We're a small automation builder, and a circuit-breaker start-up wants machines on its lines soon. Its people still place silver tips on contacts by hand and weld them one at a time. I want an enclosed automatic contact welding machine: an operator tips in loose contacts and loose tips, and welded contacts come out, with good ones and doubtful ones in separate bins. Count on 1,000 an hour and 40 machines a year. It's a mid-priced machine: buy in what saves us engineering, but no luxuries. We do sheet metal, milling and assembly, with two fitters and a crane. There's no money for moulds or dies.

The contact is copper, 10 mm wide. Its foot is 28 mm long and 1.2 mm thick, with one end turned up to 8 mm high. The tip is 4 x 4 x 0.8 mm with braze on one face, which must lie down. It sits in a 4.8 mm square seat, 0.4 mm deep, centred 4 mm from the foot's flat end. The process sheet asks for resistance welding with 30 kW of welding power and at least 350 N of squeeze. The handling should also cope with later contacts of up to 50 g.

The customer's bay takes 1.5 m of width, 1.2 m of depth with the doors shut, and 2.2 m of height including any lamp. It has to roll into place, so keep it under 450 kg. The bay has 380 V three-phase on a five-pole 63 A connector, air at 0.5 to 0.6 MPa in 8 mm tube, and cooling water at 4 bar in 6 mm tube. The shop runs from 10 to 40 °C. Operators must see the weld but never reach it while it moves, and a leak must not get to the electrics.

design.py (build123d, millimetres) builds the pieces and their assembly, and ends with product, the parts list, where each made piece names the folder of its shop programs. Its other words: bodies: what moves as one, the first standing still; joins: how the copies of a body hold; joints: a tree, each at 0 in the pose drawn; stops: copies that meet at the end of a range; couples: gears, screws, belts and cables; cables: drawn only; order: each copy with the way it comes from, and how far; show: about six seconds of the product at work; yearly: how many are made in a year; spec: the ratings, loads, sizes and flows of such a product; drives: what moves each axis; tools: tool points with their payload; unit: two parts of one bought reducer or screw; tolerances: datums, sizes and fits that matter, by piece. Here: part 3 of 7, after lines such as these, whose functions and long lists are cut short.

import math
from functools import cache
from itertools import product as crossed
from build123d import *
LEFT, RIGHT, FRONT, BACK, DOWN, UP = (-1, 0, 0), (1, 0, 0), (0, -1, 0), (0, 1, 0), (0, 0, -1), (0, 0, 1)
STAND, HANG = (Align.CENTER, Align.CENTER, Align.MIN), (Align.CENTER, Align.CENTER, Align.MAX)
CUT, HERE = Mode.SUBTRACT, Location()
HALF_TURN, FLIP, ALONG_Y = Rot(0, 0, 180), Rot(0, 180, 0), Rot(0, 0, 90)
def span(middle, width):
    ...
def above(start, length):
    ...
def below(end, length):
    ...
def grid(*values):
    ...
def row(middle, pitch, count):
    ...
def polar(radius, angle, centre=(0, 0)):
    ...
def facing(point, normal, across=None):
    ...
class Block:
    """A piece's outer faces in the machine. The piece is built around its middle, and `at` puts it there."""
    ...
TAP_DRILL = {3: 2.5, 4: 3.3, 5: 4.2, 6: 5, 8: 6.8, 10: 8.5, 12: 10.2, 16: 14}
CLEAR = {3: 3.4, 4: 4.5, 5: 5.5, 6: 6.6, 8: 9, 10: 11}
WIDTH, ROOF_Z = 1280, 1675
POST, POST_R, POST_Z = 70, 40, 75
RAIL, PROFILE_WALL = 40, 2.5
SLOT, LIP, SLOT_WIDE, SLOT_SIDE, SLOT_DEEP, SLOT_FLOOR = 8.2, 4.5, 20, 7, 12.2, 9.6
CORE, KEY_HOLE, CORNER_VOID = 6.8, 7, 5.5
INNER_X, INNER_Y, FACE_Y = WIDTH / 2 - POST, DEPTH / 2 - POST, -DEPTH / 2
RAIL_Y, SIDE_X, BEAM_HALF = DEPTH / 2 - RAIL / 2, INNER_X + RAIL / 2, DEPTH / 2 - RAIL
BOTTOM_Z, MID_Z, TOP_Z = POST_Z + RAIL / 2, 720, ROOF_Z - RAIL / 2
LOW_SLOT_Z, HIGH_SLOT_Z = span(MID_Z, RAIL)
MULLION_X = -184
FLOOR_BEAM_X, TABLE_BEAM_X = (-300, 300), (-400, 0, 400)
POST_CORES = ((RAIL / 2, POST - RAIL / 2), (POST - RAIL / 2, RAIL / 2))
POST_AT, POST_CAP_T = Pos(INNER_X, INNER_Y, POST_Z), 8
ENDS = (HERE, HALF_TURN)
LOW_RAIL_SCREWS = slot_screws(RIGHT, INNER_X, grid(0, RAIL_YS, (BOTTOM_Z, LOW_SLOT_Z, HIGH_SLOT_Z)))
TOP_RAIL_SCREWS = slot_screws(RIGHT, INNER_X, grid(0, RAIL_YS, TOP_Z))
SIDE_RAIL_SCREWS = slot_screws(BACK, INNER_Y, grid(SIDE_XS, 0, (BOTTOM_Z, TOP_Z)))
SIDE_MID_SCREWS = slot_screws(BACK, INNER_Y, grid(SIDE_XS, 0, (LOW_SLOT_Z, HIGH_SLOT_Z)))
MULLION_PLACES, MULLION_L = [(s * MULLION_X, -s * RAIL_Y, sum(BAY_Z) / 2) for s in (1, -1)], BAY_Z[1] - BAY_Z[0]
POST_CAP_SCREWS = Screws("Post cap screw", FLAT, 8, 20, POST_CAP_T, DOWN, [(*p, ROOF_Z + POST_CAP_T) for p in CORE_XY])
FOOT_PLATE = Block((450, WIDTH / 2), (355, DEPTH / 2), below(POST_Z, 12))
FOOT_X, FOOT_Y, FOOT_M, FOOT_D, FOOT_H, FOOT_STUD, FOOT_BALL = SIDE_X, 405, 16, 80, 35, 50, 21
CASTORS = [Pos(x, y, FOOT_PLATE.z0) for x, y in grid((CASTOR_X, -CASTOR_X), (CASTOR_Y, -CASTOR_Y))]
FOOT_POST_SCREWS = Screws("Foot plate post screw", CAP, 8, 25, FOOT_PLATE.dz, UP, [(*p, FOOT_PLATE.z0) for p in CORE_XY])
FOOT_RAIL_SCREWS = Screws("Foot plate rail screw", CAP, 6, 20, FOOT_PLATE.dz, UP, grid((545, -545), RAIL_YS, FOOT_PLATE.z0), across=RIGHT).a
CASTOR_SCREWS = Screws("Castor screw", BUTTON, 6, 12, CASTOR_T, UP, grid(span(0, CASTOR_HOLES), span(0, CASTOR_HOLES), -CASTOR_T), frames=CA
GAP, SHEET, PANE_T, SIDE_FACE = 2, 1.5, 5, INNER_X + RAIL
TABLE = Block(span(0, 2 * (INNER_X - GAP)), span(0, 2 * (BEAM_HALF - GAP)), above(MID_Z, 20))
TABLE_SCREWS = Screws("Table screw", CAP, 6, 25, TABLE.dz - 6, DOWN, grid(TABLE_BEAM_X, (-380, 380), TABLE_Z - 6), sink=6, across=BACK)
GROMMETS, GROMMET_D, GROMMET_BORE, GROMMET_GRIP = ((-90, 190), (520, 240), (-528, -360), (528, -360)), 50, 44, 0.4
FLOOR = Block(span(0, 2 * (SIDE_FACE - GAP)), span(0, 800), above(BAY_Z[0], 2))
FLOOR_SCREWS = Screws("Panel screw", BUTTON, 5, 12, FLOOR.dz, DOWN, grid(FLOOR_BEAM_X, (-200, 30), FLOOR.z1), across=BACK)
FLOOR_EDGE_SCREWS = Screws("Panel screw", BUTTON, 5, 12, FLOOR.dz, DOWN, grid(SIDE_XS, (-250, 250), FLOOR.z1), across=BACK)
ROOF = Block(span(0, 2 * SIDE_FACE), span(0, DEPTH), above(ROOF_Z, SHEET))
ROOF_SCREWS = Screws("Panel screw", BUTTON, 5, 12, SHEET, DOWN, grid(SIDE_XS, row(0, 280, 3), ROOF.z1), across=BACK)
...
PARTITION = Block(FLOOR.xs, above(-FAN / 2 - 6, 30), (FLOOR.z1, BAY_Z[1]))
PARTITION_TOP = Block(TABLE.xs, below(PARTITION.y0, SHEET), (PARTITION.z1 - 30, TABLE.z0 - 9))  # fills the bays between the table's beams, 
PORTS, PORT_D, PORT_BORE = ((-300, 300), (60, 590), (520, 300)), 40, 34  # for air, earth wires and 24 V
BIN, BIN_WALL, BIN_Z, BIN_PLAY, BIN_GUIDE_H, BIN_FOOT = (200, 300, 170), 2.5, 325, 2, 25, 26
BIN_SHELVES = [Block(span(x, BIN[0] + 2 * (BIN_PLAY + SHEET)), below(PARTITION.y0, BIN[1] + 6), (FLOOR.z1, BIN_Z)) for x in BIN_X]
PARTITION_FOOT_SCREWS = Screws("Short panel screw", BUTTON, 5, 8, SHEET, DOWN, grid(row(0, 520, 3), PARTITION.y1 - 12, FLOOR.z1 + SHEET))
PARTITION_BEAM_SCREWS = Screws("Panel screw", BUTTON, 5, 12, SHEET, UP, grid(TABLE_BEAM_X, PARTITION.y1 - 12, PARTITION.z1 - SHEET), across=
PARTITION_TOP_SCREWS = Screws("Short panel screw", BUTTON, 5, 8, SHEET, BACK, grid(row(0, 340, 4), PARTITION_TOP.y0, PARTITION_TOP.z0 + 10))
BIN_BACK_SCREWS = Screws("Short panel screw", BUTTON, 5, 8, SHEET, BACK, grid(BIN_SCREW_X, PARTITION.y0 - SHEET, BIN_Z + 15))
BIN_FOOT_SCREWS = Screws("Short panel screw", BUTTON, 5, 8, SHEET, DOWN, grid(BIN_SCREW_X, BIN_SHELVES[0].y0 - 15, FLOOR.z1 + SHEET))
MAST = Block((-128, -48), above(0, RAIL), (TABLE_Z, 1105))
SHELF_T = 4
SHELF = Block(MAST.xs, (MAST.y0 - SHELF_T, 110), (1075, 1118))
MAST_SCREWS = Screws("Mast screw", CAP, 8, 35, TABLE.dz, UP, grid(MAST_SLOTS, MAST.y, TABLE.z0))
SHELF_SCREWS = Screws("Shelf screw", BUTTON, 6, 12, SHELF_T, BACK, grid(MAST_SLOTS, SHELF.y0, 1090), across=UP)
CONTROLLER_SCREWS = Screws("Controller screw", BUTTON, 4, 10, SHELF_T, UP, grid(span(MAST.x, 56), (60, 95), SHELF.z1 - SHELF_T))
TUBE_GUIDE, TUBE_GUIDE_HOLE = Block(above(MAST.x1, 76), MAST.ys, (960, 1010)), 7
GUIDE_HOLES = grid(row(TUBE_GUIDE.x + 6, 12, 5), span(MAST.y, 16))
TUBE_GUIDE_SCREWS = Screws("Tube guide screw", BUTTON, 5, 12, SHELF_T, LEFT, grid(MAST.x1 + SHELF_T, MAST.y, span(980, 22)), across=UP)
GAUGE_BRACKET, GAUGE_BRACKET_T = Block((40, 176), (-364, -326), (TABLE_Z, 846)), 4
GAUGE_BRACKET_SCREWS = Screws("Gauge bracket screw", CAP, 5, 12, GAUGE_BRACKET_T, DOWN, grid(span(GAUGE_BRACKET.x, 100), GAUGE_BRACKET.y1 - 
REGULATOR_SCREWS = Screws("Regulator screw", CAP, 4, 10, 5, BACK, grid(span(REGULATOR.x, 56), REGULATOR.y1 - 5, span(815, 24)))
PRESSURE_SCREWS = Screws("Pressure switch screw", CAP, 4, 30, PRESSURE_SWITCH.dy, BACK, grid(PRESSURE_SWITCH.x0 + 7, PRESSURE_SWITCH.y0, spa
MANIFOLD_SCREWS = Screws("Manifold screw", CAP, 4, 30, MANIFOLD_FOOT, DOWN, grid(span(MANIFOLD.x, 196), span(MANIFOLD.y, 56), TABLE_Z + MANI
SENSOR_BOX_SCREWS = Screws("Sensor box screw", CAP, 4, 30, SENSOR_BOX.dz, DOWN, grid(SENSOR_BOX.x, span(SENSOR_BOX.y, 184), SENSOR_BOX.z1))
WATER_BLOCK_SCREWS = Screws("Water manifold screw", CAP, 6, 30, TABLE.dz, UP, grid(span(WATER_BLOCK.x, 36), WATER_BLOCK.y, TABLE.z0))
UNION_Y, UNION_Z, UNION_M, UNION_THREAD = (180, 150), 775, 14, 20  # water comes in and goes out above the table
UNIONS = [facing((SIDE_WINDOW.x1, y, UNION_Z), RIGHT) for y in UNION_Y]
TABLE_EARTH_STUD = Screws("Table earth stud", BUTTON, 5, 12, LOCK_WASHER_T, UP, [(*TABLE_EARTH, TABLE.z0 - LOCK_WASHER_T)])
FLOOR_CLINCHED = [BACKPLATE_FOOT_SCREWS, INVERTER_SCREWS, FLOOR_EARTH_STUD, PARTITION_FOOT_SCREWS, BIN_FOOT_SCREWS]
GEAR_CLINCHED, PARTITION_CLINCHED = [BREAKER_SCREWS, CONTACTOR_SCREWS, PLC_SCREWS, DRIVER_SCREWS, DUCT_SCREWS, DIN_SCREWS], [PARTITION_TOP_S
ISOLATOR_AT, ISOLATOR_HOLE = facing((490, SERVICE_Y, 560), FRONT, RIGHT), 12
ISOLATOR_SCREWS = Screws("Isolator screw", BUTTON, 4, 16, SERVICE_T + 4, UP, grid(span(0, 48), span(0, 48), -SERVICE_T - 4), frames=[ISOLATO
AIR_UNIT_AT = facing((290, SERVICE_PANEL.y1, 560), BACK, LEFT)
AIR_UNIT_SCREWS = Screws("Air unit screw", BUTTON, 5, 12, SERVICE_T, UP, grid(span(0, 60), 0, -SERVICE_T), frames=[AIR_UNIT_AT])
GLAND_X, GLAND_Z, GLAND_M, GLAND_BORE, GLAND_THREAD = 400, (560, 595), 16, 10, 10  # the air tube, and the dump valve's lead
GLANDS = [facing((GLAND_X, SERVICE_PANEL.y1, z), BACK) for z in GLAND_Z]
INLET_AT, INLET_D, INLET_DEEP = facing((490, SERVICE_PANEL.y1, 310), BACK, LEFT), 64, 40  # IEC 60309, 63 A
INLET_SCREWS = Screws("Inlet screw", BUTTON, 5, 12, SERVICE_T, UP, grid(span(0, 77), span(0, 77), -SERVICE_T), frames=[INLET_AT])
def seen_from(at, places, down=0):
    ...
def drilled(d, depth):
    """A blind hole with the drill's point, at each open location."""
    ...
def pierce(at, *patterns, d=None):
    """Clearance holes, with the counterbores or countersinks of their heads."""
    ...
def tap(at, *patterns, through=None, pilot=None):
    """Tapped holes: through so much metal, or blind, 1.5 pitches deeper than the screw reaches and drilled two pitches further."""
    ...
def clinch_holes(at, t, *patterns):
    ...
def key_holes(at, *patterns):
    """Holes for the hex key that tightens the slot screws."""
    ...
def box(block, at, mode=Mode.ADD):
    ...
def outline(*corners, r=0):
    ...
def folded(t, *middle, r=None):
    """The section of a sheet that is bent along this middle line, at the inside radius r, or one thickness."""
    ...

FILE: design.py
def tray(depth, *corners, lip_on=None, relief=0, t=SHEET):
    """A sheet on z = 0, flat inside these corners (anticlockwise), with a flange folded up along each side; one may end in a lip.
    Slanted flanges stop short of their neighbours by the relief."""
    extrude(outline(*corners), amount=t)
    for k, (a, b) in enumerate(zip(corners, corners[1:] + corners[:1])):
        run, wall = Vector(b) - Vector(a), 1.5 * t
        ends = [(wall, depth + t / 2), (2 * t + LIP_W, depth + t / 2)] if k == lip_on else [(wall, depth)]
        gap = relief if run.X and run.Y else 0
        side = Plane(origin=Vector(a) + run.normalized() * gap, x_dir=run.cross(Vector(UP)), z_dir=-run)
        extrude(side * folded(t, (-t, t / 2), (wall, t / 2), *ends), amount=run.length - 2 * gap, dir=run.normalized())


def flat_of(width, height, t=SHEET):
    x, y = width / 2 - 2 * t, height / 2 - 2 * t
    return (-x, -y), (x, -y), (x, y), (-x, y)


def nosed(length, width, nose):
    """A rectangle whose two left corners are cut off."""
    x, y = length / 2, width / 2
    return (nose - x, -y), (x, -y), (x, y), (nose - x, y), (-x, y - nose), (-x, nose - y)


def flare(width, wider, length):
    """The mouth of a groove that runs toward +x."""
    return outline((0, -width / 2 - wider), (length, -width / 2), (length, width / 2), (0, width / 2 + wider))


def plain_block(block, clear=(), tapped=(), edge=0):
    """A milled block with its clearance and blind tapped holes; edge: the chamfer of its upright corners."""
    with BuildPart() as piece:
        Box(*block.size)
        if edge:
            chamfer(piece.edges().filter_by(Axis.Z), edge)
        pierce(block.at, *clear)
        tap(block.at, *tapped)
    return piece.part


# ======== Frame
def t_slots(*places):
    """Cuts the 8 mm slot at each (x, y, angle); at angle 0 it opens toward +y."""
    half = [(SLOT / 2, 1), (SLOT / 2, -LIP), (SLOT_WIDE / 2, -LIP), (SLOT_WIDE / 2, -SLOT_SIDE), (SLOT_FLOOR / 2, -SLOT_DEEP)]
    slot = outline(*half, *((-x, y) for x, y in reversed(half)))
    with Locations(*(Pos(x, y) * Rot(0, 0, a) for x, y, a in places)):
        add(slot, mode=CUT)


@cache
def rail_section(cells=1):
    x, y, void = RAIL / 2, cells * RAIL / 2, PROFILE_WALL + CORNER_VOID / 2
    with BuildSketch(mode=Mode.PRIVATE) as section:
        RectangleRounded(2 * x, 2 * y, 2)
        t_slots((0, y, 0), (0, -y, 180), *((s * x, c, -90 * s) for s, c in grid((1, -1), row(0, RAIL, cells))))
        with GridLocations(1, RAIL, 1, cells):
            Circle(CORE / 2, mode=CUT)
        with GridLocations(2 * (x - void), 2 * (y - void), 2, 2):
            Rectangle(CORNER_VOID, CORNER_VOID, mode=CUT)
        if cells == 2:
            half = [(6, -13.5), (12, -7.5), (17.5, -7.5), (17.5, 7.5), (12, 7.5), (6, 13.5)]
            add(outline(*half, *((-u, -v) for u, v in half)), mode=CUT)
    return section.face()


def profile(length, cells=1):
    """A slotted profile along x, with its cores tapped M8 at both ends."""
    extrude(Plane.YZ * rail_section(cells), amount=length / 2, both=True)
    with Locations(*(facing((s * length / 2, 0, z), (s, 0, 0)) for s, z in grid((1, -1), row(0, RAIL, cells)))):
        Cylinder(4, 18, align=HANG, mode=CUT)

def post_outline():
    with BuildSketch(mode=Mode.PRIVATE) as shape:
        Rectangle(POST, POST, align=(Align.MIN, Align.MIN))
        fillet(shape.vertices().sort_by_distance((POST, POST))[0], POST_R)
        fillet([v for v in shape.vertices() if min(v.X, v.Y) < 1], 2)
    return shape.face()


@cache
def post_section():
    near, far, inner = RAIL / 2, POST - RAIL / 2, POST - PROFILE_WALL
    with BuildSketch(mode=Mode.PRIVATE) as section:
        add(post_outline())
        t_slots((near, POST, 0), (0, far, 90), (near, 0, 180), (POST, near, -90))
        with Locations(*POST_CORES):
            Circle(CORE / 2, mode=CUT)
        with Locations((PROFILE_WALL + CORNER_VOID / 2, inner - CORNER_VOID / 2)):
            Rectangle(CORNER_VOID, CORNER_VOID, mode=CUT)
        with BuildSketch(mode=CUT):  # the main void follows the slots and the rounded wall
            Polygon((2.5, 2.5), (7.5, 2.5), (7.5, 8), (14, 14.5), (26, 14.5), (32.5, 8), (32.5, 2.5), (inner, 2.5), (inner, 7.5), (62, 7.5), (56, 13.5), (43.5, 13.5), (43.5, 26.5), (56, 26.5),
                    (62, 32.5), (inner, 32.5), (inner, inner), (32.5, inner), (32.5, 62), (26.5, 56), (26.5, 43.5), (14, 43.5), (8, 37.5), (2.5, 37.5), align=None)
            add(offset(post_outline(), -PROFILE_WALL, mode=Mode.PRIVATE), mode=Mode.INTERSECT)
    return section.face()


def make_post():
    with BuildPart() as post:
        extrude(post_section(), amount=ROOF_Z - POST_Z)
        with Locations(*((*p, 0) for p in POST_CORES)):
            Cylinder(4, 15, align=STAND, mode=CUT)
        with Locations(*((*p, ROOF_Z - POST_Z) for p in POST_CORES)):
            Cylinder(4, 14, align=HANG, mode=CUT)
        key_holes(POST_AT, LOW_RAIL_SCREWS, TOP_RAIL_SCREWS, SIDE_RAIL_SCREWS, SIDE_MID_SCREWS)
    return post.part


def make_mirrored_post():
    return mirror(make_post(), about=Plane.XZ)


def make_post_cap():
    with BuildPart() as cap:
        extrude(post_outline(), amount=POST_CAP_T)
        pierce(Pos(INNER_X, INNER_Y, ROOF_Z), POST_CAP_SCREWS)
    return cap.part


def make_bottom_rail():
    with BuildPart() as rail:
        profile(2 * INNER_X)
        with Locations((MULLION_X, 0, 0), *(Pos(x, 0, 0) * Rot(90, 0, 0) for x in FLOOR_BEAM_X)):
            Hole(KEY_HOLE / 2)
    return rail.part


def make_mid_rail():
    with BuildPart() as rail:
        profile(2 * INNER_X, cells=2)
        with Locations((MULLION_X, 0, 0), *(Pos(x, 0, LOW_SLOT_Z - MID_Z) * Rot(90, 0, 0) for x in TABLE_BEAM_X)):
            Hole(KEY_HOLE / 2)
    return rail.part


def sawn_profile(length, cells=1):
    with BuildPart() as rail:
        profile(length, cells)
    return rail.part


def make_top_rail():
    return sawn_profile(2 * INNER_X)


def make_side_rail():
    return sawn_profile(2 * INNER_Y)


def make_side_mid_rail():
    return sawn_profile(2 * INNER_Y, cells=2)


def make_cross_beam():
    return sawn_profile(2 * BEAM_HALF)


def make_mullion():
    return sawn_profile(MULLION_L)


def make_mast():
    return sawn_profile(MAST.dz, cells=2)


def make_foot_plate():
    with BuildPart() as plate:
        Box(*FOOT_PLATE.size)
        fillet(plate.edges().filter_by(Axis.Z).sort_by(Axis((0, 0, 0), (1, 1, 0)))[-1], POST_R)
        pierce(FOOT_PLATE.at, FOOT_POST_SCREWS, FOOT_RAIL_SCREWS)
        tap(CASTORS[0].inverse() * FOOT_PLATE.at, CASTOR_SCREWS, through=FOOT_PLATE.dz)
        with Locations((FOOT_X - FOOT_PLATE.x, FOOT_Y - FOOT_PLATE.y)):
            Hole(FOOT_M / 2)
    return plate.part


def make_table():
    with BuildPart() as table:
        Box(*TABLE.size)
        extrude(Pos(CARRIER_X, CARRIER_Y) * outline(*flat_of(DROP_W + 10, DROP_W + 10), r=7), amount=TABLE.dz, both=True, mode=CUT)
        with Locations(*GROMMETS):
            Hole(GROMMET_D / 2)
        pierce(TABLE.at, SORTER_SCREWS, TABLE_SCREWS, DRIVE_SCREWS, RISER_SCREWS, ESCAPE_STAND_SCREWS, TIP_DRIVE_SCREWS, TIP_STAND_SCREWS, LEG_SCREWS, TRANSFORMER_SCREWS, MAST_SCREWS, WATER_BLOCK_SCREWS)
        tap(TABLE.at, BASE_BOLTS, GAUGE_BRACKET_SCREWS, MANIFOLD_SCREWS, SENSOR_BOX_SCREWS, TABLE_EARTH_STUD, through=TABLE.dz)
        for end in ENDS:
            tap(end * TABLE.at, SILL_STOP_SCREWS, through=TABLE.dz)
        with seen_from(TABLE.at, DOWELS[::2]):
            Hole(DOWEL_D / 2)
        with seen_from(TABLE.at, TABLE_PINS):
            Hole(PIN_D / 2)
    return table.part


def dowel_holes(at, places, way=HERE, d=DOWEL_D, length=DOWEL_L):
    with seen_from(at, [place * way for place in places]):
        Cylinder(d / 2, length / 2 + 0.5, align=HANG, mode=CUT)
        drilled(d - 0.1, length / 2 + 2)


def notched_sheet(block):
    """A flat sheet that leaves out the four posts."""
    Box(*block.size)
    with GridLocations(2 * (INNER_X - 1) + POST, 2 * (INNER_Y - 1) + POST + 4, 2, 2):
        Box(POST, POST + 4, 2 * block.dz, mode=CUT)


def make_floor():
    with BuildPart() as floor:
        notched_sheet(FLOOR)
        pierce(FLOOR.at, FLOOR_SCREWS, FLOOR_EDGE_SCREWS)
        clinch_holes(FLOOR.at, FLOOR.dz, *FLOOR_CLINCHED)
    return floor.part


def make_roof():
    with BuildPart() as roof:
        notched_sheet(ROOF)
        pierce(ROOF.at, ROOF_SCREWS, LAMP_SCREWS)
        with Locations((LAMP_X, LAMP_Y)):
            Hole(LAMP_HOLE / 2)
    return roof.part


def make_side_panel():
    with BuildPart() as panel:
        Box(*SIDE_PANEL.size)
        with BuildSketch(Plane.YZ):  # vents over the fan
            for u in row(0, VENT_PITCH, 10):
                with Locations((u, FAN_Z - SIDE_PANEL.z)):
                    SlotOverall(2 * math.floor(math.sqrt((FAN / 2 - 4) ** 2 - u * u)), VENT_W, rotation=90)
        extrude(amount=SHEET, both=True, mode=CUT)
        pierce(SIDE_PANEL.at, SIDE_PANEL_SCREWS, FAN_SCREWS)
    return panel.part


def make_side_window():
    with BuildPart() as window:
        Box(*SIDE_WINDOW.size)
        pierce(SIDE_WINDOW.at, WINDOW_SCREWS, WINDOW_EDGE_SCREWS, d=WINDOW_HOLE)
    return window.part


def make_union_window():
    with BuildPart() as window:
        add(make_side_window())
        with seen_from(SIDE_WINDOW.at, UNIONS):
            Hole(UNION_M / 2 + 0.25)
    return window.part


def make_window_block():
    return plain_block(WINDOW_BLOCK, clear=[WINDOW_BLOCK_SCREWS], tapped=[WINDOW_EDGE_SCREWS])


def make_rear_panel():
    return plain_block(REAR_PANEL, clear=[REAR_SCREWS])


SERVICE_AT = facing((SERVICE_PANEL.x, SERVICE_PANEL.y1, SERVICE_PANEL.z), FRONT, LEFT)


def make_service_panel():
    with BuildPart() as panel:
        tray(SERVICE_PANEL.dy, *flat_of(SERVICE_PANEL.dx, SERVICE_PANEL.dz, SERVICE_T), t=SERVICE_T)
        pierce(SERVICE_AT, SERVICE_SCREWS)
        pierce(ISOLATOR_AT.inverse() * SERVICE_AT, ISOLATOR_SCREWS)
        pierce(AIR_UNIT_AT.inverse() * SERVICE_AT, AIR_UNIT_SCREWS)
        pierce(INLET_AT.inverse() * SERVICE_AT, INLET_SCREWS)
        with seen_from(SERVICE_AT, [INLET_AT]):
            Hole(INLET_D / 2 + 1)
        with seen_from(SERVICE_AT, GLANDS):
            Hole(GLAND_M / 2 + 0.25)
        with seen_from(SERVICE_AT, [ISOLATOR_AT]):
            Hole(ISOLATOR_HOLE / 2)
    return panel.part


PORT_PLACES = [facing((x, PARTITION.y0, z), BACK) for x, z in PORTS]


def make_partition():
    y, z, t = PARTITION.dy / 2, (PARTITION.dz - SHEET) / 2, SHEET / 2
    with BuildPart() as wall:
        extrude(Plane.YZ * folded(SHEET, (y, z), (t - y, z), (t - y, -z), (y, -z)), amount=PARTITION.dx / 2, both=True)
        with seen_from(PARTITION.at, PORT_PLACES):
            Hole(PORT_D / 2)
        pierce(PARTITION.at, PARTITION_FOOT_SCREWS, PARTITION_BEAM_SCREWS)
        clinch_holes(PARTITION.at, SHEET, *PARTITION_CLINCHED)
    return wall.part


def make_partition_top():
    with BuildPart() as strip:
        Box(*PARTITION_TOP.size)
        with seen_from(PARTITION_TOP.at, [Pos(x, PARTITION_TOP.y, LOW_SLOT_Z) for x in TABLE_BEAM_X]):
            Box(RAIL + 2 * GAP, 2 * SHEET, RAIL + 2 * GAP, mode=CUT)
        pierce(PARTITION_TOP.at, PARTITION_TOP_SCREWS)
    return strip.part


def make_bin_shelf():  # its side flanges guide the bin, and the rear one stops it under its chute
    block, t = BIN_SHELVES[0], SHEET / 2
    x, y, z = block.dx / 2 - t, block.dy / 2 - t, block.dz / 2 - t
    with BuildPart() as shelf:
        extrude(Plane.YZ * folded(SHEET, (-y - BIN_FOOT, -z), (-y, -z), (-y, z), (y, z), (y, z + BIN_GUIDE_H)), amount=x - 3 * t, both=True)
        extrude(Plane.XZ * folded(SHEET, (-x, z + BIN_GUIDE_H), (-x, z), (x, z), (x, z + BIN_GUIDE_H)), amount=y - 3 * t, both=True)
        pierce(block.at, BIN_BACK_SCREWS, BIN_FOOT_SCREWS)
    return shelf.part


def tray_at(block):
    return facing((block.x, block.y0, block.z), BACK, RIGHT)


def make_front_panel():
    with BuildPart() as panel:
        tray(FRONT_PANEL.dy, *flat_of(FRONT_PANEL.dx, FRONT_PANEL.dz))
        pierce(tray_at(FRONT_PANEL), FRONT_PANEL_SCREWS)
    return panel.part


# ======== Doors
def steel_door(block, frame, lip_on=None):
    tray(block.dy, *flat_of(block.dx, block.dz), lip_on=lip_on)
    with seen_from(frame.inverse() * tray_at(block), SKIN_HINGE_SCREWS.local, HINGE_T):
        Cylinder(CLEAR[5] / 2, SHEET, align=HANG, mode=CUT)


def make_latch_door():
    with BuildPart() as door:
        steel_door(LATCH_DOOR, LOWER_DOORS[0])
        with BuildSketch():  # double-D hole
            with Locations((LATCH_X - LATCH_DOOR.x, LATCH_DOOR.z - LATCH_Z)):
                Circle(BUTTON_HOLE / 2)
                Rectangle(LATCH_FLATS + 0.3, LATCH_H, mode=Mode.INTERSECT)
        extrude(amount=SHEET, mode=CUT)
    return door.part


def make_lip_door():
    with BuildPart() as door:
        steel_door(LIP_DOOR, LOWER_DOORS[1], lip_on=3)  # the latched door shuts over the lip
    return door.part


def make_keeper_bar():
    with BuildPart() as bar:
        Box(*KEEPER_BAR.size)
        pierce(KEEPER_BAR.at, KEEPER_BAR_SCREWS)
        tap(KEEPER_BAR.at, BUFFERS, through=KEEPER_BAR.dy)
    return bar.part


@cache
def door_section():
    with BuildSketch(mode=Mode.PRIVATE) as section:
        RectangleRounded(DOOR_T, DOOR_BAR, 1)
        with Locations(((FRONT_WALL - BACK_WALL) / 2, 0)):
            Rectangle(DOOR_T - FRONT_WALL - BACK_WALL, HOLLOW_W, mode=CUT)
        with GridLocations(1, DOOR_BAR, 1, 2):
            Rectangle(GLAZING_W, 2 * GLAZING_DEEP, mode=CUT)
    return section.face()


def door_bar(length, at):
    """A length of the door profile along x, mitred at both ends, with the holes of the cleat screws."""
    x, z = length / 2, DOOR_BAR / 2
    extrude(Plane.YZ * door_section(), amount=x, both=True)
    extrude(Plane.XZ * outline((-x - 1, z + 1), (DOOR_BAR + 1 - x, -z - 1), (x - DOOR_BAR - 1, -z - 1), (x + 1, z + 1)), amount=DOOR_T, both=True, mode=Mode.INTERSECT)
    pierce(at, CLEAT_SCREWS)


def stile(at, for_panel):
    with BuildPart() as bar:
        door_bar(DOOR_H, at)
        if at is HINGE_STILE_AT:
            tap(at, STILE_HINGE_SCREWS, through=FRONT_WALL)
        else:
            pierce(at, HANDLE_SCREWS)
            for door in (RIGHT_DOOR, PANEL_DOOR):  # holes at both ends: it fits either way up
                tap(door * at, TARGET_SCREWS, through=BACK_WALL)
        if for_panel:
            tap(PANEL_DOOR * at, STRAP_SCREWS, GUARD_SCREWS, through=BACK_WALL)
    return bar.part


def make_hinge_stile():
    return stile(HINGE_STILE_AT, False)


def make_handle_stile():
    return stile(HANDLE_STILE_AT, False)


def make_panel_hinge_stile():
    return stile(HINGE_STILE_AT, True)


def make_panel_handle_stile():
    return stile(HANDLE_STILE_AT, True)


def make_door_rail():
    with BuildPart() as bar:
        door_bar(DOOR_W, DOOR_RAILS[0])
    return bar.part


def make_cross_bar():
    with BuildPart() as bar:
        extrude(Plane.YZ * door_section(), amount=CROSS_BAR.dx / 2, both=True)
        tap(CROSS_BAR.at, STRAP_SCREWS, through=BACK_WALL)
    return bar.part


def make_cleat():
    w = CLEAT_W / 2
    with BuildPart() as cleat:
        extrude(outline((-w, -w), (CLEAT_LEG, -w), (CLEAT_LEG, w), (w, w), (w, CLEAT_LEG), (-w, CLEAT_LEG), r=0.4), amount=CLEAT_T / 2, both=True)
        with Locations((CLEAT_HOLE, 0), (0, CLEAT_HOLE)):
            Hole(CLEAT_SCREWS.d / 2)
    return cleat.part


def make_strap():
    return plain_block(STRAPS[0], clear=[STRAP_SCREWS])


def make_pane():
    return plain_block(PANE)


def make_short_pane():
    return plain_block(SHORT_PANE)


def make_operator_panel():
    with BuildPart() as panel:
        Box(*PANEL.size)
        with seen_from(PANEL.at, [SCREEN_AT]):
            Box(*SCREEN_CUT, 4 * PANE_T, mode=CUT)
        with seen_from(PANEL.at, BUTTONS):
            Hole(BUTTON_HOLE / 2)
    return panel.part


def make_panel_guard():
    x, wall, y = GUARD.dx / 2, GUARD.dx / 2 - GUARD_FLANGE, (GUARD.dy - SHEET) / 2
    with BuildPart() as guard:
        extrude(folded(SHEET, (-x, -y), (-wall, -y), (-wall, y), (wall, y), (wall, -y), (x, -y)), amount=GUARD.dz / 2, both=True)
        pierce(GUARD.at, GUARD_SCREWS)
        with seen_from(GUARD.at, [facing((x, GUARD.y0, DOOR_Z + HANDLE_L / 2), FRONT) for x in PANEL_STILE_X]):  # clears the handle's screw
            Cylinder(5, SHEET, align=HANG, mode=CUT)
    return guard.part


def make_door_stop():
    with BuildPart() as plate:
        Box(*DOOR_STOP.size)
        pierce(DOOR_STOP.at, DOOR_STOP_SCREWS, SWITCH_SCREWS)
        tap(DOOR_STOP.at, TOP_BUFFERS, through=DOOR_STOP.dy)
    return plate.part


def make_sill_stop():
    return plain_block(SILL_STOP, clear=[SILL_STOP_SCREWS], tapped=[SILL_BUFFERS])


# ======== Feeders
PAN_LINE = ((0, BOWL_T / 2), (PAN_FLAT_R, BOWL_T / 2), (PAN_R - BOWL_T / 2, PAN_KNEE), (PAN_R - BOWL_T / 2, PAN_H))
CONE_LINE = ((0, HUB_H + BOWL_T / 2), (CONE_TOP_R, HUB_H + BOWL_T / 2), (CONE_R, BOWL_T / 2))


def spun(line, *screws):
    with BuildPart() as shell:
        revolve(Plane.XZ * folded(BOWL_T, *line, r=PAN_BEND), axis=Axis.Z)
        Hole(BOWL_HOLE / 2)
        pierce(BOWL_AT, *screws)
    return shell.part


def make_bowl_pan():
    return spun(PAN_LINE, BOWL_SCREWS)


def make_bowl_cone():  # sheds the parts toward the spiral
    return spun(CONE_LINE)


def make_bowl_hub():
    with BuildPart() as hub:
        Cylinder(HUB_D / 2, HUB_H, align=STAND)
        chamfer(hub.edges().filter_by(GeomType.CIRCLE), 0.5)
        Hole(BOWL_HOLE / 2)
    return hub.part


def hoop(radius, z0, z1, start, arc, wall=BOWL_T, mode=Mode.ADD):
    revolve(Plane.XZ.rotated((0, 0, start)) * outline((radius, z0), (radius + wall, z0), (radius + wall, z1), (radius, z1)), axis=Axis.Z, revolution_arc=arc, mode=mode)


def make_bowl_wall():
    sill = OUTLET.z0 - BOWL_Z - BOWL_T
    with BuildPart() as wall:
        hoop(WALL_R, 0, WALL_TOP - BOWL_Z - BOWL_T, 90, 360)
        hoop(WALL_R - 1, sill, sill + EXIT_H, EXIT_START, EXIT_ARC, 2 * BOWL_T, CUT)
        with seen_from(BOWL_FLOOR_AT, [BOWL_JET_AT]):
            Hole(BOWL_JET_D / 2, 2 * BOWL_T)
    return wall.part


def make_bowl_rim():
    with BuildPart() as rim:
        hoop(PAN_R, 0, RIM_Z[1] - RIM_Z[0], RIM_START, RIM_ARC)
    return rim.part


def make_bowl_ramp():  # a flat quarter ring, welded in at a slope; five make the spiral
    with BuildPart() as ramp:
        hoop(WALL_R - RAMP_W, -BOWL_T, 0, 0.25 - RAMP_ARC / 2, RAMP_ARC - 0.5, RAMP_W)
    return ramp.part


def make_sorting_ramp():
    near, far = DROP_OUT_R
    with BuildPart() as ramp:
        add(make_bowl_ramp())
        hoop(near, -BOWL_T, 0, DROP_OUT_START, DROP_OUT_ARC, far - near, CUT)
    return ramp.part


def make_tail_rail():  # welded to the wiper at one end, and to the outlet's flange at the other
    end, inner = RAMP_ARC / 2, TAIL_RAIL_R - TAIL_RAIL_W
    nose, heel = (polar(WIPER_NOTCH[0] + along, 90 + WIPER_ANGLE, (WALL_R, 0)) for along in (0.5, TAIL_RAIL_W))
    flange = BOWL_Y - OUTLET_COVER.y1 + 0.3

    def past_end(radius, along):
        return polar(along, end + 90, polar(radius, end))

    with BuildPart() as rail:
        with BuildSketch() as blank:
            with BuildLine():
                TangentArc(polar(TAIL_RAIL_R, end), nose, tangent=polar(1, end - 90))
                Polyline(polar(TAIL_RAIL_R, end), past_end(TAIL_RAIL_R, TAIL_RAIL_OUT), past_end(flange, TAIL_RAIL_OUT), past_end(flange, TAIL_RAIL_OUT - TAIL_RAIL_W), past_end(inner, TAIL_RAIL_OUT - TAIL_RAIL_W), polar(inner, end))
                TangentArc(polar(inner, end), heel, tangent=polar(1, end - 90))
                Line(heel, nose)
            make_face()
            fillet(blank.vertices().sort_by(Axis.Y)[:2], 0.3)
        extrude(amount=TAIL_RAIL_T)
    return rail.part


def make_bowl_lead_in():
    with BuildPart() as wedge:
        hoop(WALL_R - RAMP_W, 0, LEAD_IN_T, 0, LEAD_IN_ARC, RAMP_W)
        split(bisect_by=Plane.XY.rotated((LEAD_IN_SLOPE, 0, 0)).move(Pos(0, 0, LEAD_IN_EDGE)), keep=Keep.BOTTOM)
    return wedge.part


def make_bowl_wiper():
    x, y = WIPER_NOTCH
    with BuildPart() as wiper:
        extrude(outline((0, y), (x, y), (x, WIPER_GAP), (WIPER_L, WIPER_GAP), (WIPER_L, WIPER_H / 2), (0, WIPER_H)), amount=-BOWL_T)
    return wiper.part


def make_bowl_outlet():
    y, z = (OUTLET.dy - SHEET) / 2, OUTLET.dz / 2
    with BuildPart() as outlet:
        extrude(Plane.YZ * folded(SHEET, (-y, z), (-y, SHEET / 2 - z), (y, SHEET / 2 - z), (y, z)), amount=OUTLET.dx / 2, both=True)
    return outlet.part


def tail_guide(block):
    """A strip over the carriers' feet. Its front edge guides their tails, and has a lead-in."""
    x, y, (wider, length) = block.dx / 2, block.dy / 2, TRACK_FLARE
    extrude(outline((length - x, -y), (x, -y), (x, y), (-x, y), (-x, wider - y)), amount=block.dz / 2, both=True)


def make_outlet_cover():
    with BuildPart() as cover:
        tail_guide(OUTLET_COVER)
    return cover.part

def make_track():
    with BuildPart() as track:
        Box(*TRACK.size)
        box(Block(span(TRACK.x, 2 * TRACK.dx), span(GROOVE_Y, GROOVE_W), above(TRACK_Z, 10)), TRACK.at, CUT)
        extrude(TRACK.at.inverse() * Pos(TRACK.x0, GROOVE_Y, TRACK_Z + FLARE_LEDGE) * flare(GROOVE_W, *TRACK_FLARE), amount=TRACK.dz, mode=CUT)
        pierce(TRACK.at, TRACK_SCREWS)
        tap(TRACK.at, HOLD_DOWN_SCREWS, through=TRACK.dz)
    return track.part


def make_hold_down():
    with BuildPart() as strip:
        tail_guide(HOLD_DOWN)
        pierce(HOLD_DOWN.at, HOLD_DOWN_SCREWS)
        tap(HOLD_DOWN.at, TRACK_SENSOR, through=HOLD_DOWN.dz)
    return strip.part


def make_riser():
    return plain_block(RISER, tapped=[VIBRATOR_SCREWS, RISER_SCREWS])


def make_carrier():
    y, z = CARRIER_L / 2, CARRIER_T / 2
    with BuildPart() as carrier:
        extrude(Plane.YZ * folded(CARRIER_T, (y, z), (z - y, z), (z - y, CARRIER_H)), amount=CARRIER_W / 2, both=True)
        with BuildSketch(Plane.XY.offset(SEAT_Z)):
            with Locations((0, y - PAD_IN)):
                RectangleRounded(SEAT, SEAT, TIP_R)
        extrude(amount=SEAT_DEEP, mode=CUT)
    return carrier.part


def make_tip():
    with BuildPart() as tip:
        with BuildSketch():
            RectangleRounded(TIP, TIP, TIP_R)
        extrude(amount=TIP_T)
    return tip.part


# ======== Escapement and tip placer
def make_escapement_stand():
    with BuildPart() as stand:
        Box(*ESCAPE_STAND.size)
        tap(ESCAPE_STAND.at, GUIDE_SCREWS, ESCAPE_STAND_SCREWS)
        dowel_holes(ESCAPE_STAND.at, STAND_PINS, FLIP, PIN_D, PIN_L)
        dowel_holes(ESCAPE_STAND.at, GUIDE_PINS, HERE, PIN_D, PIN_L)
    return stand.part


def make_escapement_guide():
    with BuildPart() as guide:
        Box(*GUIDE.size)
        box(Block(span(SLIDE_X, WAY_W), span(GUIDE.y, 2 * GUIDE.dy), above(SLIDE.z0, 2 * WAY_DEEP)), GUIDE.at, CUT)
        pierce(GUIDE.at, GUIDE_SCREWS)
        tap(GUIDE.at, KEEPER_SCREWS, SENSOR_SCREWS, NEST_SCREWS)
        with seen_from(GUIDE.at, GUIDE_PINS):
            Hole(PIN_D / 2)
    return guide.part


def make_escapement_slide():
    with BuildPart() as slide:
        box(Block(SLIDE.xs, SLIDE.ys, above(SLIDE.z0, WAY_DEEP - KEEPER_PLAY)), SLIDE.at)
        Box(NECK_W, SLIDE.dy, SLIDE.dz)
        with BuildSketch(Plane.XY.offset(SLIDE.dz / 2)):  # takes one carrier from the track; relieved at its corners
            add(Pos(-NECK_W / 2, TRACK_Y - SLIDE.y) * flare(CARRIER_L + 2 * POCKET_PLAY, *POCKET_FLARE))
            with Locations((0, TRACK_Y - SLIDE.y)):
                Rectangle(NECK_W, CARRIER_L + 2 * POCKET_PLAY, align=(Align.MAX, Align.CENTER))
                with GridLocations(1, CARRIER_L + 2 * POCKET_PLAY - 3, 1, 2):
                    SlotOverall(6, 3)
        extrude(amount=PICK_Z - POCKET_TOP, mode=CUT)
        with seen_from(SLIDE.at, [facing((SLIDE_X, SLIDE.y1, PUSHER_Z), BACK)]):
            Cylinder(PUSHER_ROD / 2, ROD_THREAD + 2, align=HANG, mode=CUT)
            drilled(TAP_DRILL[PUSHER_ROD], ROD_THREAD + 4)
    return slide.part


def make_keeper():
    return plain_block(KEEPER, clear=[KEEPER_SCREWS, SENSOR_SCREWS])


def make_sensor_block():
    with BuildPart() as block:
        Box(*SENSOR_BLOCK.size)
        pierce(SENSOR_BLOCK.at, SENSOR_SCREWS)
        tap(SENSOR_BLOCK.at, POCKET_SENSORS, through=SENSOR_BLOCK.dx)
    return block.part


def make_tip_nest():
    """Carries the escapement's cylinder, and stops the first tip under the suction cup."""
    with BuildPart() as nest:
        Box(*NEST.size)
        with BuildSketch(Plane.XY.offset(NEST.dz / 2)):
            with Locations((PICK_X - NEST.x, NEST_Y - NEST.y - TIP_GROOVE / 2)):
                RectangleRounded(TIP_GROOVE, NEST.dy, 1.5, align=(Align.CENTER, Align.MIN))
            add(Pos(PICK_X - NEST.x, NEST.dy / 2) * Rot(0, 0, -90) * flare(TIP_GROOVE, *NEST_FLARE))
        extrude(amount=-CHUTE_DEEP, mode=CUT)
        with seen_from(NEST.at, [PUSHER_AT]):
            Hole(PUSHER_NOSE / 2)
        pierce(NEST.at, NEST_SCREWS)
    return nest.part


def make_tip_chute():
    with BuildPart() as chute:
        Box(*TIP_CHUTE.size)
        box(Block(span(PICK_X, TIP_GROOVE), span(TIP_CHUTE.y, 2 * TIP_CHUTE.dy), above(CHUTE_Z, 5)), TIP_CHUTE.at, CUT)
        pierce(TIP_CHUTE.at, TIP_CHUTE_SCREWS)
        tap(TIP_CHUTE.at, CHUTE_COVER_SCREWS, through=TIP_CHUTE.dz)
    return chute.part


def make_chute_cover():
    return plain_block(CHUTE_COVER, clear=[TIP_CHUTE_SCREWS, CHUTE_COVER_SCREWS])


def make_face_bracket():
    with BuildPart() as bracket:
        Box(*FACE_BRACKET.size)
        pierce(FACE_BRACKET.at, FACE_BRACKET_SCREWS)
        tap(FACE_BRACKET.at, FACE_SENSOR, through=FACE_BRACKET.dz)
    return bracket.part


def make_tip_stand():
    with BuildPart() as stand:
        Box(*TIP_STAND.size)
        pierce(TIP_STAND.at, REACH_SCREWS)
        tap(TIP_STAND.at, TIP_STAND_SCREWS)
        dowel_holes(TIP_STAND.at, TIP_STAND_PINS, FLIP, PIN_D, PIN_L)
    return stand.part


def make_tip_adapter():
    return plain_block(ADAPTER, clear=[ADAPTER_SCREWS, DIP_SCREWS])


def make_suction_arm():
    with BuildPart() as arm:
        Box(*ARM.size)
        pierce(ARM.at, ARM_SCREWS)
        tap(ARM.at, VACUUM_PORT, pilot=ARM.y1 - NEST_Y + 3)
        with seen_from(ARM.at, [CUP_AT * FLIP]):  # the cup's thread, drilled on to meet the port
            Cylinder(2.5, 7, align=HANG, mode=CUT)
            drilled(TAP_DRILL[5], 20)
    return arm.part


# ======== Transfer
def make_transfer_leg():
    with BuildPart() as leg:
        Box(*LEG.size)
        pierce(LEG.at, TRANSFER_BEAM_SCREWS)
        tap(LEG.at, LEG_SCREWS)
        dowel_holes(LEG.at, LEG_PINS, FLIP, PIN_D, PIN_L)
        with seen_from(LEGS[1], [SPINDLE_AT]):
            Hole(CLEAR[SPINDLE_M] / 2)
        with seen_from(LEG.at, SHOCKS[:1]):
            Cylinder(SHOCK_M / 2, SHOCK_L, align=STAND, mode=CUT)
    return leg.part


def make_transfer_beam():
    return plain_block(BEAM, tapped=[TRANSFER_BEAM_SCREWS, MINI_RAIL_SCREWS])


def make_carriage():
    return plain_block(CARRIAGE, clear=[RUNNER_SCREWS, SERVO_BRACKET_SCREWS, DOG_SCREWS, LIFT_POST_SCREWS], tapped=[BUFFER_PLATE_SCREWS])


def make_motor_bracket():
    with BuildPart() as bracket:
        Box(*SERVO_BRACKET.size)
        with seen_from(SERVO_BRACKET.at, [facing((SERVO.x1, SERVO.y, SERVO.z), LEFT)]):
            CounterBoreHole(SPINDLE_D / 2 + 0.5, SERVO_PILOT / 2, SERVO_PILOT_H + 0.3)
        pierce(SERVO_BRACKET.at, SERVO_SCREWS)
        tap(SERVO_BRACKET.at, SERVO_BRACKET_SCREWS)
    return bracket.part


def make_buffer_plate():
    with BuildPart() as plate:
        Box(*BUFFER_PLATE.size)
        pierce(BUFFER_PLATE.at, BUFFER_PLATE_SCREWS)
        with seen_from(BUFFER_PLATE.at, SHOCK_NUTS[-1:]):
            Hole(SHOCK_M / 2)
    return plate.part


def make_stop_dog():
    return plain_block(DOG, tapped=[DOG_SCREWS])


def make_lift_post():
    with BuildPart() as post:
        Box(*LIFT_POST.size)
        tap(LIFT_POST.at, LIFT_POST_SCREWS)
        tap(LIFT_POST.at, LIFT_PLATE_SCREWS, through=LIFT_POST.dy)
    return post.part


def make_lift_plate():
    return plain_block(LIFT_PLATE, clear=[LIFT_PLATE_SCREWS, LIFT_SCREWS])


def make_gripper_bracket():
    return plain_block(BRACKET, clear=[BRACKET_SCREWS], tapped=[GRIPPER_SCREWS])


def finger(side):
    """Its straight flank grips the carrier's tail; side: where the other flank lies."""
    x, y = FINGER.dx / 2, side * FINGER.dy / 2
    with BuildPart() as piece:
        extrude(outline((-x, -y), (x, -y), (x, side * FINGER_TIP_W - y), (x - FINGER_TAPER, y), (-x, y)), amount=FINGER.dz / 2, both=True)
        pierce(FINGER.at, FINGER_SCREWS)
        with seen_from(FINGER.at, FINGER_PINS[:2]):
            Hole(FINGER_PIN_D / 2)
    return piece.part


def make_rear_finger():
    return finger(1)


def make_front_finger():
    return finger(-1)


# ======== Welding head
def make_head_base():
    with BuildPart() as base:
        Box(*BASE.size)
        pierce(BASE.at, BASE_BOLTS, COLUMN_SCREWS)
        tap(BASE.at, LOWER_BAR_SCREWS)
        dowel_holes(BASE.at, DOWELS[1::2], FLIP)
    return base.part


def make_base_riser():
    block = BASE_RISERS[0]
    with BuildPart() as riser:
        Box(*block.size)
        pierce(block.at, BASE_BOLTS)
        tap(block.at, BASE_COVER_SCREWS)
        with seen_from(block.at, DOWELS[1:2]):
            Hole(DOWEL_D / 2)
    return riser.part


def make_base_cover():
    with BuildPart() as cover:
        Box(*BASE_COVER.size)
        fillet(cover.edges().filter_by(Axis.Y).group_by(Axis.Z)[-1], BASE_COVER_R)
        pierce(BASE_COVER.at, BASE_COVER_SCREWS)
        pierce(PULL_AT.inverse() * BASE_COVER.at, PULL_SCREWS)
    return cover.part


def cheek(block, jet_arm):
    with BuildPart() as plate:
        Box(*block.size)
        pierce(block.at, RIB_SCREWS, TIE_SCREWS)
        tap(block.at, COLUMN_SCREWS, RAIL_PLATE_SCREWS, TOP_PLATE_SCREWS)
        if jet_arm:
            tap(block.at, JET_ARM_SCREWS, through=block.dy)
    return plate.part


def make_front_cheek():
    return cheek(COLUMN[0], True)


def make_rear_cheek():
    return cheek(COLUMN[1], False)


def make_column_rib():
    with BuildPart() as rib:
        Box(*RIB.size)
        Hole(TUBE_HOLE / 2)
        tap(RIB.at, RIB_SCREWS)
    return rib.part


def make_column_tie():
    return plain_block(COLUMN_TIE, tapped=[TIE_SCREWS])


def make_rail_plate():
    return plain_block(RAIL_PLATE, clear=[RAIL_PLATE_SCREWS], tapped=[RAM_RAIL_SCREWS, RAM_COVER_SCREWS, STOP_BLOCK_SCREWS, READ_HEAD_SCREWS])


def make_top_plate():
    with BuildPart() as plate:
        extrude(outline(*nosed(TOP_PLATE.dx, TOP_PLATE.dy, NOSE_CHAMFER), r=4), amount=TOP_PLATE.dz / 2, both=True)
        with Locations((WELD_X - TOP_PLATE.x, 0)):
            Hole(ROD_HOLE / 2)
        with Locations((RIB.x + 30 - TOP_PLATE.x, 0)):
            Hole(TUBE_HOLE / 2)
        pierce(TOP_PLATE.at, TOP_PLATE_SCREWS, PRESS_SCREWS)
        tap(TOP_PLATE.at, LUG_SCREWS, CHECK_VALVE_SCREWS, through=TOP_PLATE.dz)
    return plate.part


def make_cap_lug():
    with BuildPart() as lug:
        Box(*LUGS[0].size)
        pierce(LUGS[0].at, LUG_SCREWS)
        tap(LUGS[0].at, HEAD_CAP_SCREWS, through=LUGS[0].dy)
    return lug.part


HEAD_CAP_AT = facing((HEAD_CAP.x, HEAD_CAP.y, HEAD_CAP.z1), DOWN, RIGHT)


def make_head_cap():
    with BuildPart() as cap:
        tray(HEAD_CAP.dz, *nosed(HEAD_CAP.dx - 4 * SHEET, HEAD_CAP.dy - 4 * SHEET, NOSE_CHAMFER), relief=SHEET / 2)
        pierce(HEAD_CAP_AT, HEAD_CAP_SCREWS)
        with Locations((CHECK_VALVE.x - HEAD_CAP.x, 0)):
            Hole(BLEED_D / 2)
    return cap.part


def make_ram_cover():
    a, b, c, d, e, f = nosed(RAM_COVER.dx - SHEET, RAM_COVER.dy - SHEET, NOSE_CHAMFER)
    with BuildPart() as cover:
        extrude(folded(SHEET, b, a, f, e, d, c), amount=RAM_COVER.dz / 2, both=True)
        pierce(RAM_COVER.at, RAM_COVER_SCREWS)
    return cover.part


def make_ram():
    with BuildPart() as ram:
        Box(*RAM.size)
        with Locations((0, 0, RAM.dz / 2)):  # houses the follow-up spring
            Cylinder(SPRING_BORE / 2, SPRING_DEEP, align=HANG, mode=CUT)
        pierce(RAM.at, RAM_SCREWS)
        tap(RAM.at, RETAINER_SCREWS, RAM_FOOT_SCREWS)
    return ram.part


def make_follow_up_spring():
    with BuildPart() as spring:
        Cylinder(SPRING_D / 2, SPRING_L, align=STAND)
        Hole(SPRING_D / 2 - SPRING_WIRE)
    return spring.part


def make_plunger():  # its collar floats between spring and retainer
    with BuildPart() as plunger:
        Cylinder(COLLAR_D / 2, COLLAR_H, align=HANG)
        Cylinder(PLUNGER_D / 2, PLUNGER_L, align=STAND)
        Cylinder(PLUNGER_M / 2, PLUNGER_L + PLUNGER_STUD, align=STAND)
        chamfer(plunger.edges().group_by(Axis.Z)[-1], 1)
        chamfer(plunger.edges().group_by(Axis.Z)[0], 0.5)
        with Locations((0, 0, PLUNGER_L)):  # thread relief
            Cylinder(PLUNGER_M / 2, 3, align=STAND, mode=CUT)
            Cylinder(PLUNGER_M / 2 - 1, 3, align=STAND)
        with Locations(facing((0, 0, PLUNGER_L / 2), RIGHT)):  # a bar holds it here while the rod is screwed on, with thread lock
            Hole(TOMMY_D / 2)
    return plunger.part


def make_retainer():
    with BuildPart() as plate:
        Box(*RETAINER.size)
        chamfer(plate.edges().filter_by(Axis.Z).sort_by(Axis((0, 0, 0), (1, 1, 0)))[0], RETAINER_CORNER)
        with Locations((0, WELD_Y - RETAINER.y)):
            Hole(PLUNGER_FLOAT / 2)
        pierce(RETAINER.at, RETAINER_SCREWS)
        tap(RETAINER.at, STOP_SCREW, through=STOP_SCREW.length)
    return plate.part


def make_stop_block():
    return plain_block(STOP_BLOCK, clear=[STOP_BLOCK_SCREWS])


def make_ram_foot():
    with BuildPart() as foot:
        Box(*RAM_FOOT.size)
        pierce(RAM_FOOT.at, RAM_FOOT_SCREWS)
        tap(RAM_FOOT.at, BLOCK_SCREWS)
    return foot.part


def make_ram_insulator():
    return plain_block(INSULATOR, clear=[BLOCK_SCREWS])


def make_copper_block():
    with BuildPart() as block:
        Box(*COPPER_BLOCK.size)
        pierce(COPPER_BLOCK.at, BLOCK_SCREWS, d=SLEEVE_D + 0.2)
        pierce(COPPER_BLOCK.at, HOLDER_SCREWS)
        tap(COPPER_BLOCK.at, TOP_SHUNT_SCREWS)
    return block.part


def make_upper_holder():
    with BuildPart() as holder:
        Cylinder(HOLDER_D / 2, HOLDER_H, align=STAND)
        chamfer(holder.edges().filter_by(GeomType.CIRCLE), 1)
        with Locations((0, 0, HOLDER_H)):  # water chamber, sealed against the copper block
            drilled(WATER_BORE, WATER_DEEP)
            Cylinder(ORING_SEAT / 2, ORING_CORD - ORING_SQUEEZE, align=HANG, mode=CUT)
        Cylinder(ELECTRODE_D / 2, CLAMP_H, align=STAND, mode=CUT)
        Box(HOLDER_D, 2 * HOLDER_D, CLAMP_H, align=(Align.MIN, Align.CENTER, Align.MIN), mode=CUT)  # step for the clamp
        with seen_from(HOLDER_AT, [facing(port.position, normal, UP) for port, normal in ((HOLDER_INLET.places[0], FRONT), (HOLDER_OUTLET.places[0], RIGHT))]):  # flats for the fittings' seals
            Box(PORT_FLAT_W, HOLDER_D, 2 * PORT_FLAT, align=STAND, mode=CUT)
        tap(HOLDER_AT, HOLDER_SCREWS)
        tap(HOLDER_AT, HOLDER_INLET, HOLDER_OUTLET, pilot=HOLDER_D / 2 - 3)
        tap(HOLDER_AT, UPPER_CLAMP_SCREWS)
    return holder.part


def make_upper_clamp():
    with BuildPart() as clamp:
        Cylinder(HOLDER_D / 2, CLAMP_H - CLAMP_GAP, align=STAND)
        Hole(ELECTRODE_D / 2)
        split(bisect_by=Plane.YZ.offset(CLAMP_GAP))
        pierce(HOLDER_AT, UPPER_CLAMP_SCREWS)
    return clamp.part


def make_upper_electrode():
    r, face = ELECTRODE_D / 2, ELECTRODE_FACE / 2
    with BuildPart() as electrode:
        revolve(Plane.XZ * outline((0, -ELECTRODE_OUT), (face, -ELECTRODE_OUT), (r, ELECTRODE_TAPER - ELECTRODE_OUT), (r, CLAMP_H - 1), (r - 1, CLAMP_H), (0, CLAMP_H)), axis=Axis.Z)
    return electrode.part


def make_lower_holder():
    with BuildPart() as holder:
        Box(*LOWER_HOLDER.size)
        box(Block(span(WELD_X, 2 * CLAMP.dx), below(WELD_Y, CLAMP.dx), CLAMP.zs), LOWER_HOLDER.at, CUT)
        with Locations((0, 0, LOWER_HOLDER.dz / 2)):
            Cylinder(ELECTRODE_D / 2, CLAMP_H, align=HANG, mode=CUT)
        tap(LOWER_HOLDER.at, LOWER_HOLDER_SCREWS)
        tap(LOWER_HOLDER.at, ELECTRODE_CLAMP_SCREWS, through=LOWER_HOLDER.dy)
        tap(LOWER_HOLDER.at, LOWER_WATER, LOWER_WATER_ELBOW, pilot=LOWER_HOLDER.dx / 2 + 3)  # the two ports meet under the electrode
    return holder.part


def make_electrode_clamp():
    with BuildPart() as clamp:
        Box(*CLAMP.size)
        with Locations((0, WELD_Y - CLAMP.y)):
            Hole(ELECTRODE_D / 2)
        pierce(CLAMP.at, ELECTRODE_CLAMP_SCREWS)
    return clamp.part


def busbar(block):
    """An L of flat copper, from the electrode's line to the transformer's tab."""
    x, y = block.dx / 2, block.dy / 2
    extrude(outline((-x, -y), (BAR_W - x, -y), (BAR_W - x, y - BAR_W), (x, y - BAR_W), (x, y), (-x, y), r=BAR_R), amount=BAR_T / 2, both=True)
    pierce(block.at, TAB_SCREWS)


def make_lower_busbar():
    with BuildPart() as bar:
        busbar(LOWER_BAR)
        pierce(LOWER_BAR.at, LOWER_BAR_SCREWS, d=SLEEVE_D + 0.2)
        pierce(LOWER_BAR.at, LOWER_HOLDER_SCREWS)
    return bar.part

def make_upper_busbar():
    with BuildPart() as bar:
        busbar(UPPER_BAR)
        tap(UPPER_BAR.at, LOW_SHUNT_SCREWS, through=BAR_T)
    return bar.part


def make_bar_insulator():
    return plain_block(BAR_INSULATOR, clear=[LOWER_BAR_SCREWS])


def make_jet_arm():
    with BuildPart() as arm:
        Box(*JET_ARM.size)
        pierce(JET_ARM.at, JET_ARM_SCREWS)
        tap(JET_ARM.at, JET_PORT, through=JET_ARM.dy)
    return arm.part


# ======== Sorter
def square_tube(width, height, length):
    with BuildPart() as tube:
        with BuildSketch():
            RectangleRounded(width, height, 2 * DROP_WALL)
            RectangleRounded(width - 2 * DROP_WALL, height - 2 * DROP_WALL, DROP_WALL, mode=CUT)
        extrude(amount=length / 2, both=True)
    return tube.part


def make_drop_tube():
    return square_tube(*DROP_TUBE.size)


def make_bin_chute():
    return square_tube(CHUTE_H, CHUTE_W, CHUTE_L)


def make_sorter_housing():
    y, z = (SORTER.dy - SORTER_T) / 2, SORTER.dz / 2
    half = [(SORTER.dx / 2, -z), (SORTER.dx / 2, 0), (SORTER_NECK / 2, z - 5 * SORTER_T), (SORTER_NECK / 2, z)]
    with BuildPart() as housing:
        extrude(Plane.YZ * folded(SORTER_T, (-y, -z), (-y, z - SORTER_T / 2), (y, z - SORTER_T / 2), (y, -z)), amount=SORTER.dx / 2, both=True)
        extrude(Plane.XZ * outline(*half, *((-u, v) for u, v in reversed(half))), amount=SORTER.dy, both=True, mode=Mode.INTERSECT)
        with BuildSketch(Plane.XY.offset(z)):
            RectangleRounded(DROP_W - 2 * DROP_WALL, DROP_W - 2 * DROP_WALL, DROP_WALL)
        extrude(amount=-SORTER_T, mode=CUT)
        with seen_from(SORTER.at, BUSHES):
            Cylinder(BUSH_D / 2, SORTER_T, align=STAND, mode=CUT)
        tap(SORTER.at, SORTER_SCREWS, VANE_SCREWS, through=SORTER_T)
    return housing.part


SHAFT_AT = FLAP_AT * facing((0, SHAFT_Y[0], 0), BACK, RIGHT)


def make_flap_shaft():
    at = FLAP_AT.inverse() * SHAFT_AT
    with BuildPart() as shaft:
        Cylinder(SHAFT_D / 2, SHAFT_L, align=STAND)
        chamfer(shaft.edges().filter_by(GeomType.CIRCLE), 0.5)
        with Locations((0, 0, SHAFT_L)):
            drilled(VANE_SOCKET, VANE_SHAFT_L)
        box(Block(span(0, 2 * SHAFT_D), span(0, FLAP_W + 0.4), above(SHAFT_FLAT, SHAFT_D)), at, CUT)
        tap(at, FLAP_SCREWS, through=SHAFT_D)
        tap(at, SHAFT_SCREW, through=SHAFT_D / 2)
    return shaft.part


def make_flap():
    return plain_block(Block(span(0, FLAP_L), span(0, FLAP_W), above(SHAFT_FLAT, SHEET)), clear=[FLAP_SCREWS])


def make_sorter_strip():
    return plain_block(SORTER_STRIPS[0])


# ======== Brackets
def make_controller_shelf():
    y, z, t = SHELF.dy / 2, SHELF.dz / 2, SHELF_T / 2
    with BuildPart() as shelf:
        extrude(Plane.YZ * folded(SHELF_T, (t - y, -z), (t - y, z - t), (y, z - t)), amount=SHELF.dx / 2, both=True)
        pierce(SHELF.at, SHELF_SCREWS, CONTROLLER_SCREWS)
    return shelf.part


def make_tube_guide():
    x, z, t = TUBE_GUIDE.dx / 2, TUBE_GUIDE.dz / 2, SHELF_T / 2
    with BuildPart() as guide:
        extrude(Plane.XZ * folded(SHELF_T, (t - x, -z), (t - x, z - t), (x, z - t)), amount=TUBE_GUIDE.dy / 2, both=True)
        with seen_from(TUBE_GUIDE.at, [Pos(*p, TUBE_GUIDE.z1) for p in GUIDE_HOLES]):
            Hole(TUBE_GUIDE_HOLE / 2, SHELF_T)
        pierce(TUBE_GUIDE.at, TUBE_GUIDE_SCREWS)
    return guide.part


def make_gauge_bracket():
    y, z, t = GAUGE_BRACKET.dy / 2, GAUGE_BRACKET.dz / 2, GAUGE_BRACKET_T / 2
    with BuildPart() as bracket:
        extrude(Plane.YZ * folded(GAUGE_BRACKET_T, (t - y, z), (t - y, t - z), (y, t - z)), amount=GAUGE_BRACKET.dx / 2, both=True)
        pierce(GAUGE_BRACKET.at, GAUGE_BRACKET_SCREWS)
        tap(GAUGE_BRACKET.at, REGULATOR_SCREWS, PRESSURE_SCREWS, through=GAUGE_BRACKET_T)
    return bracket.part
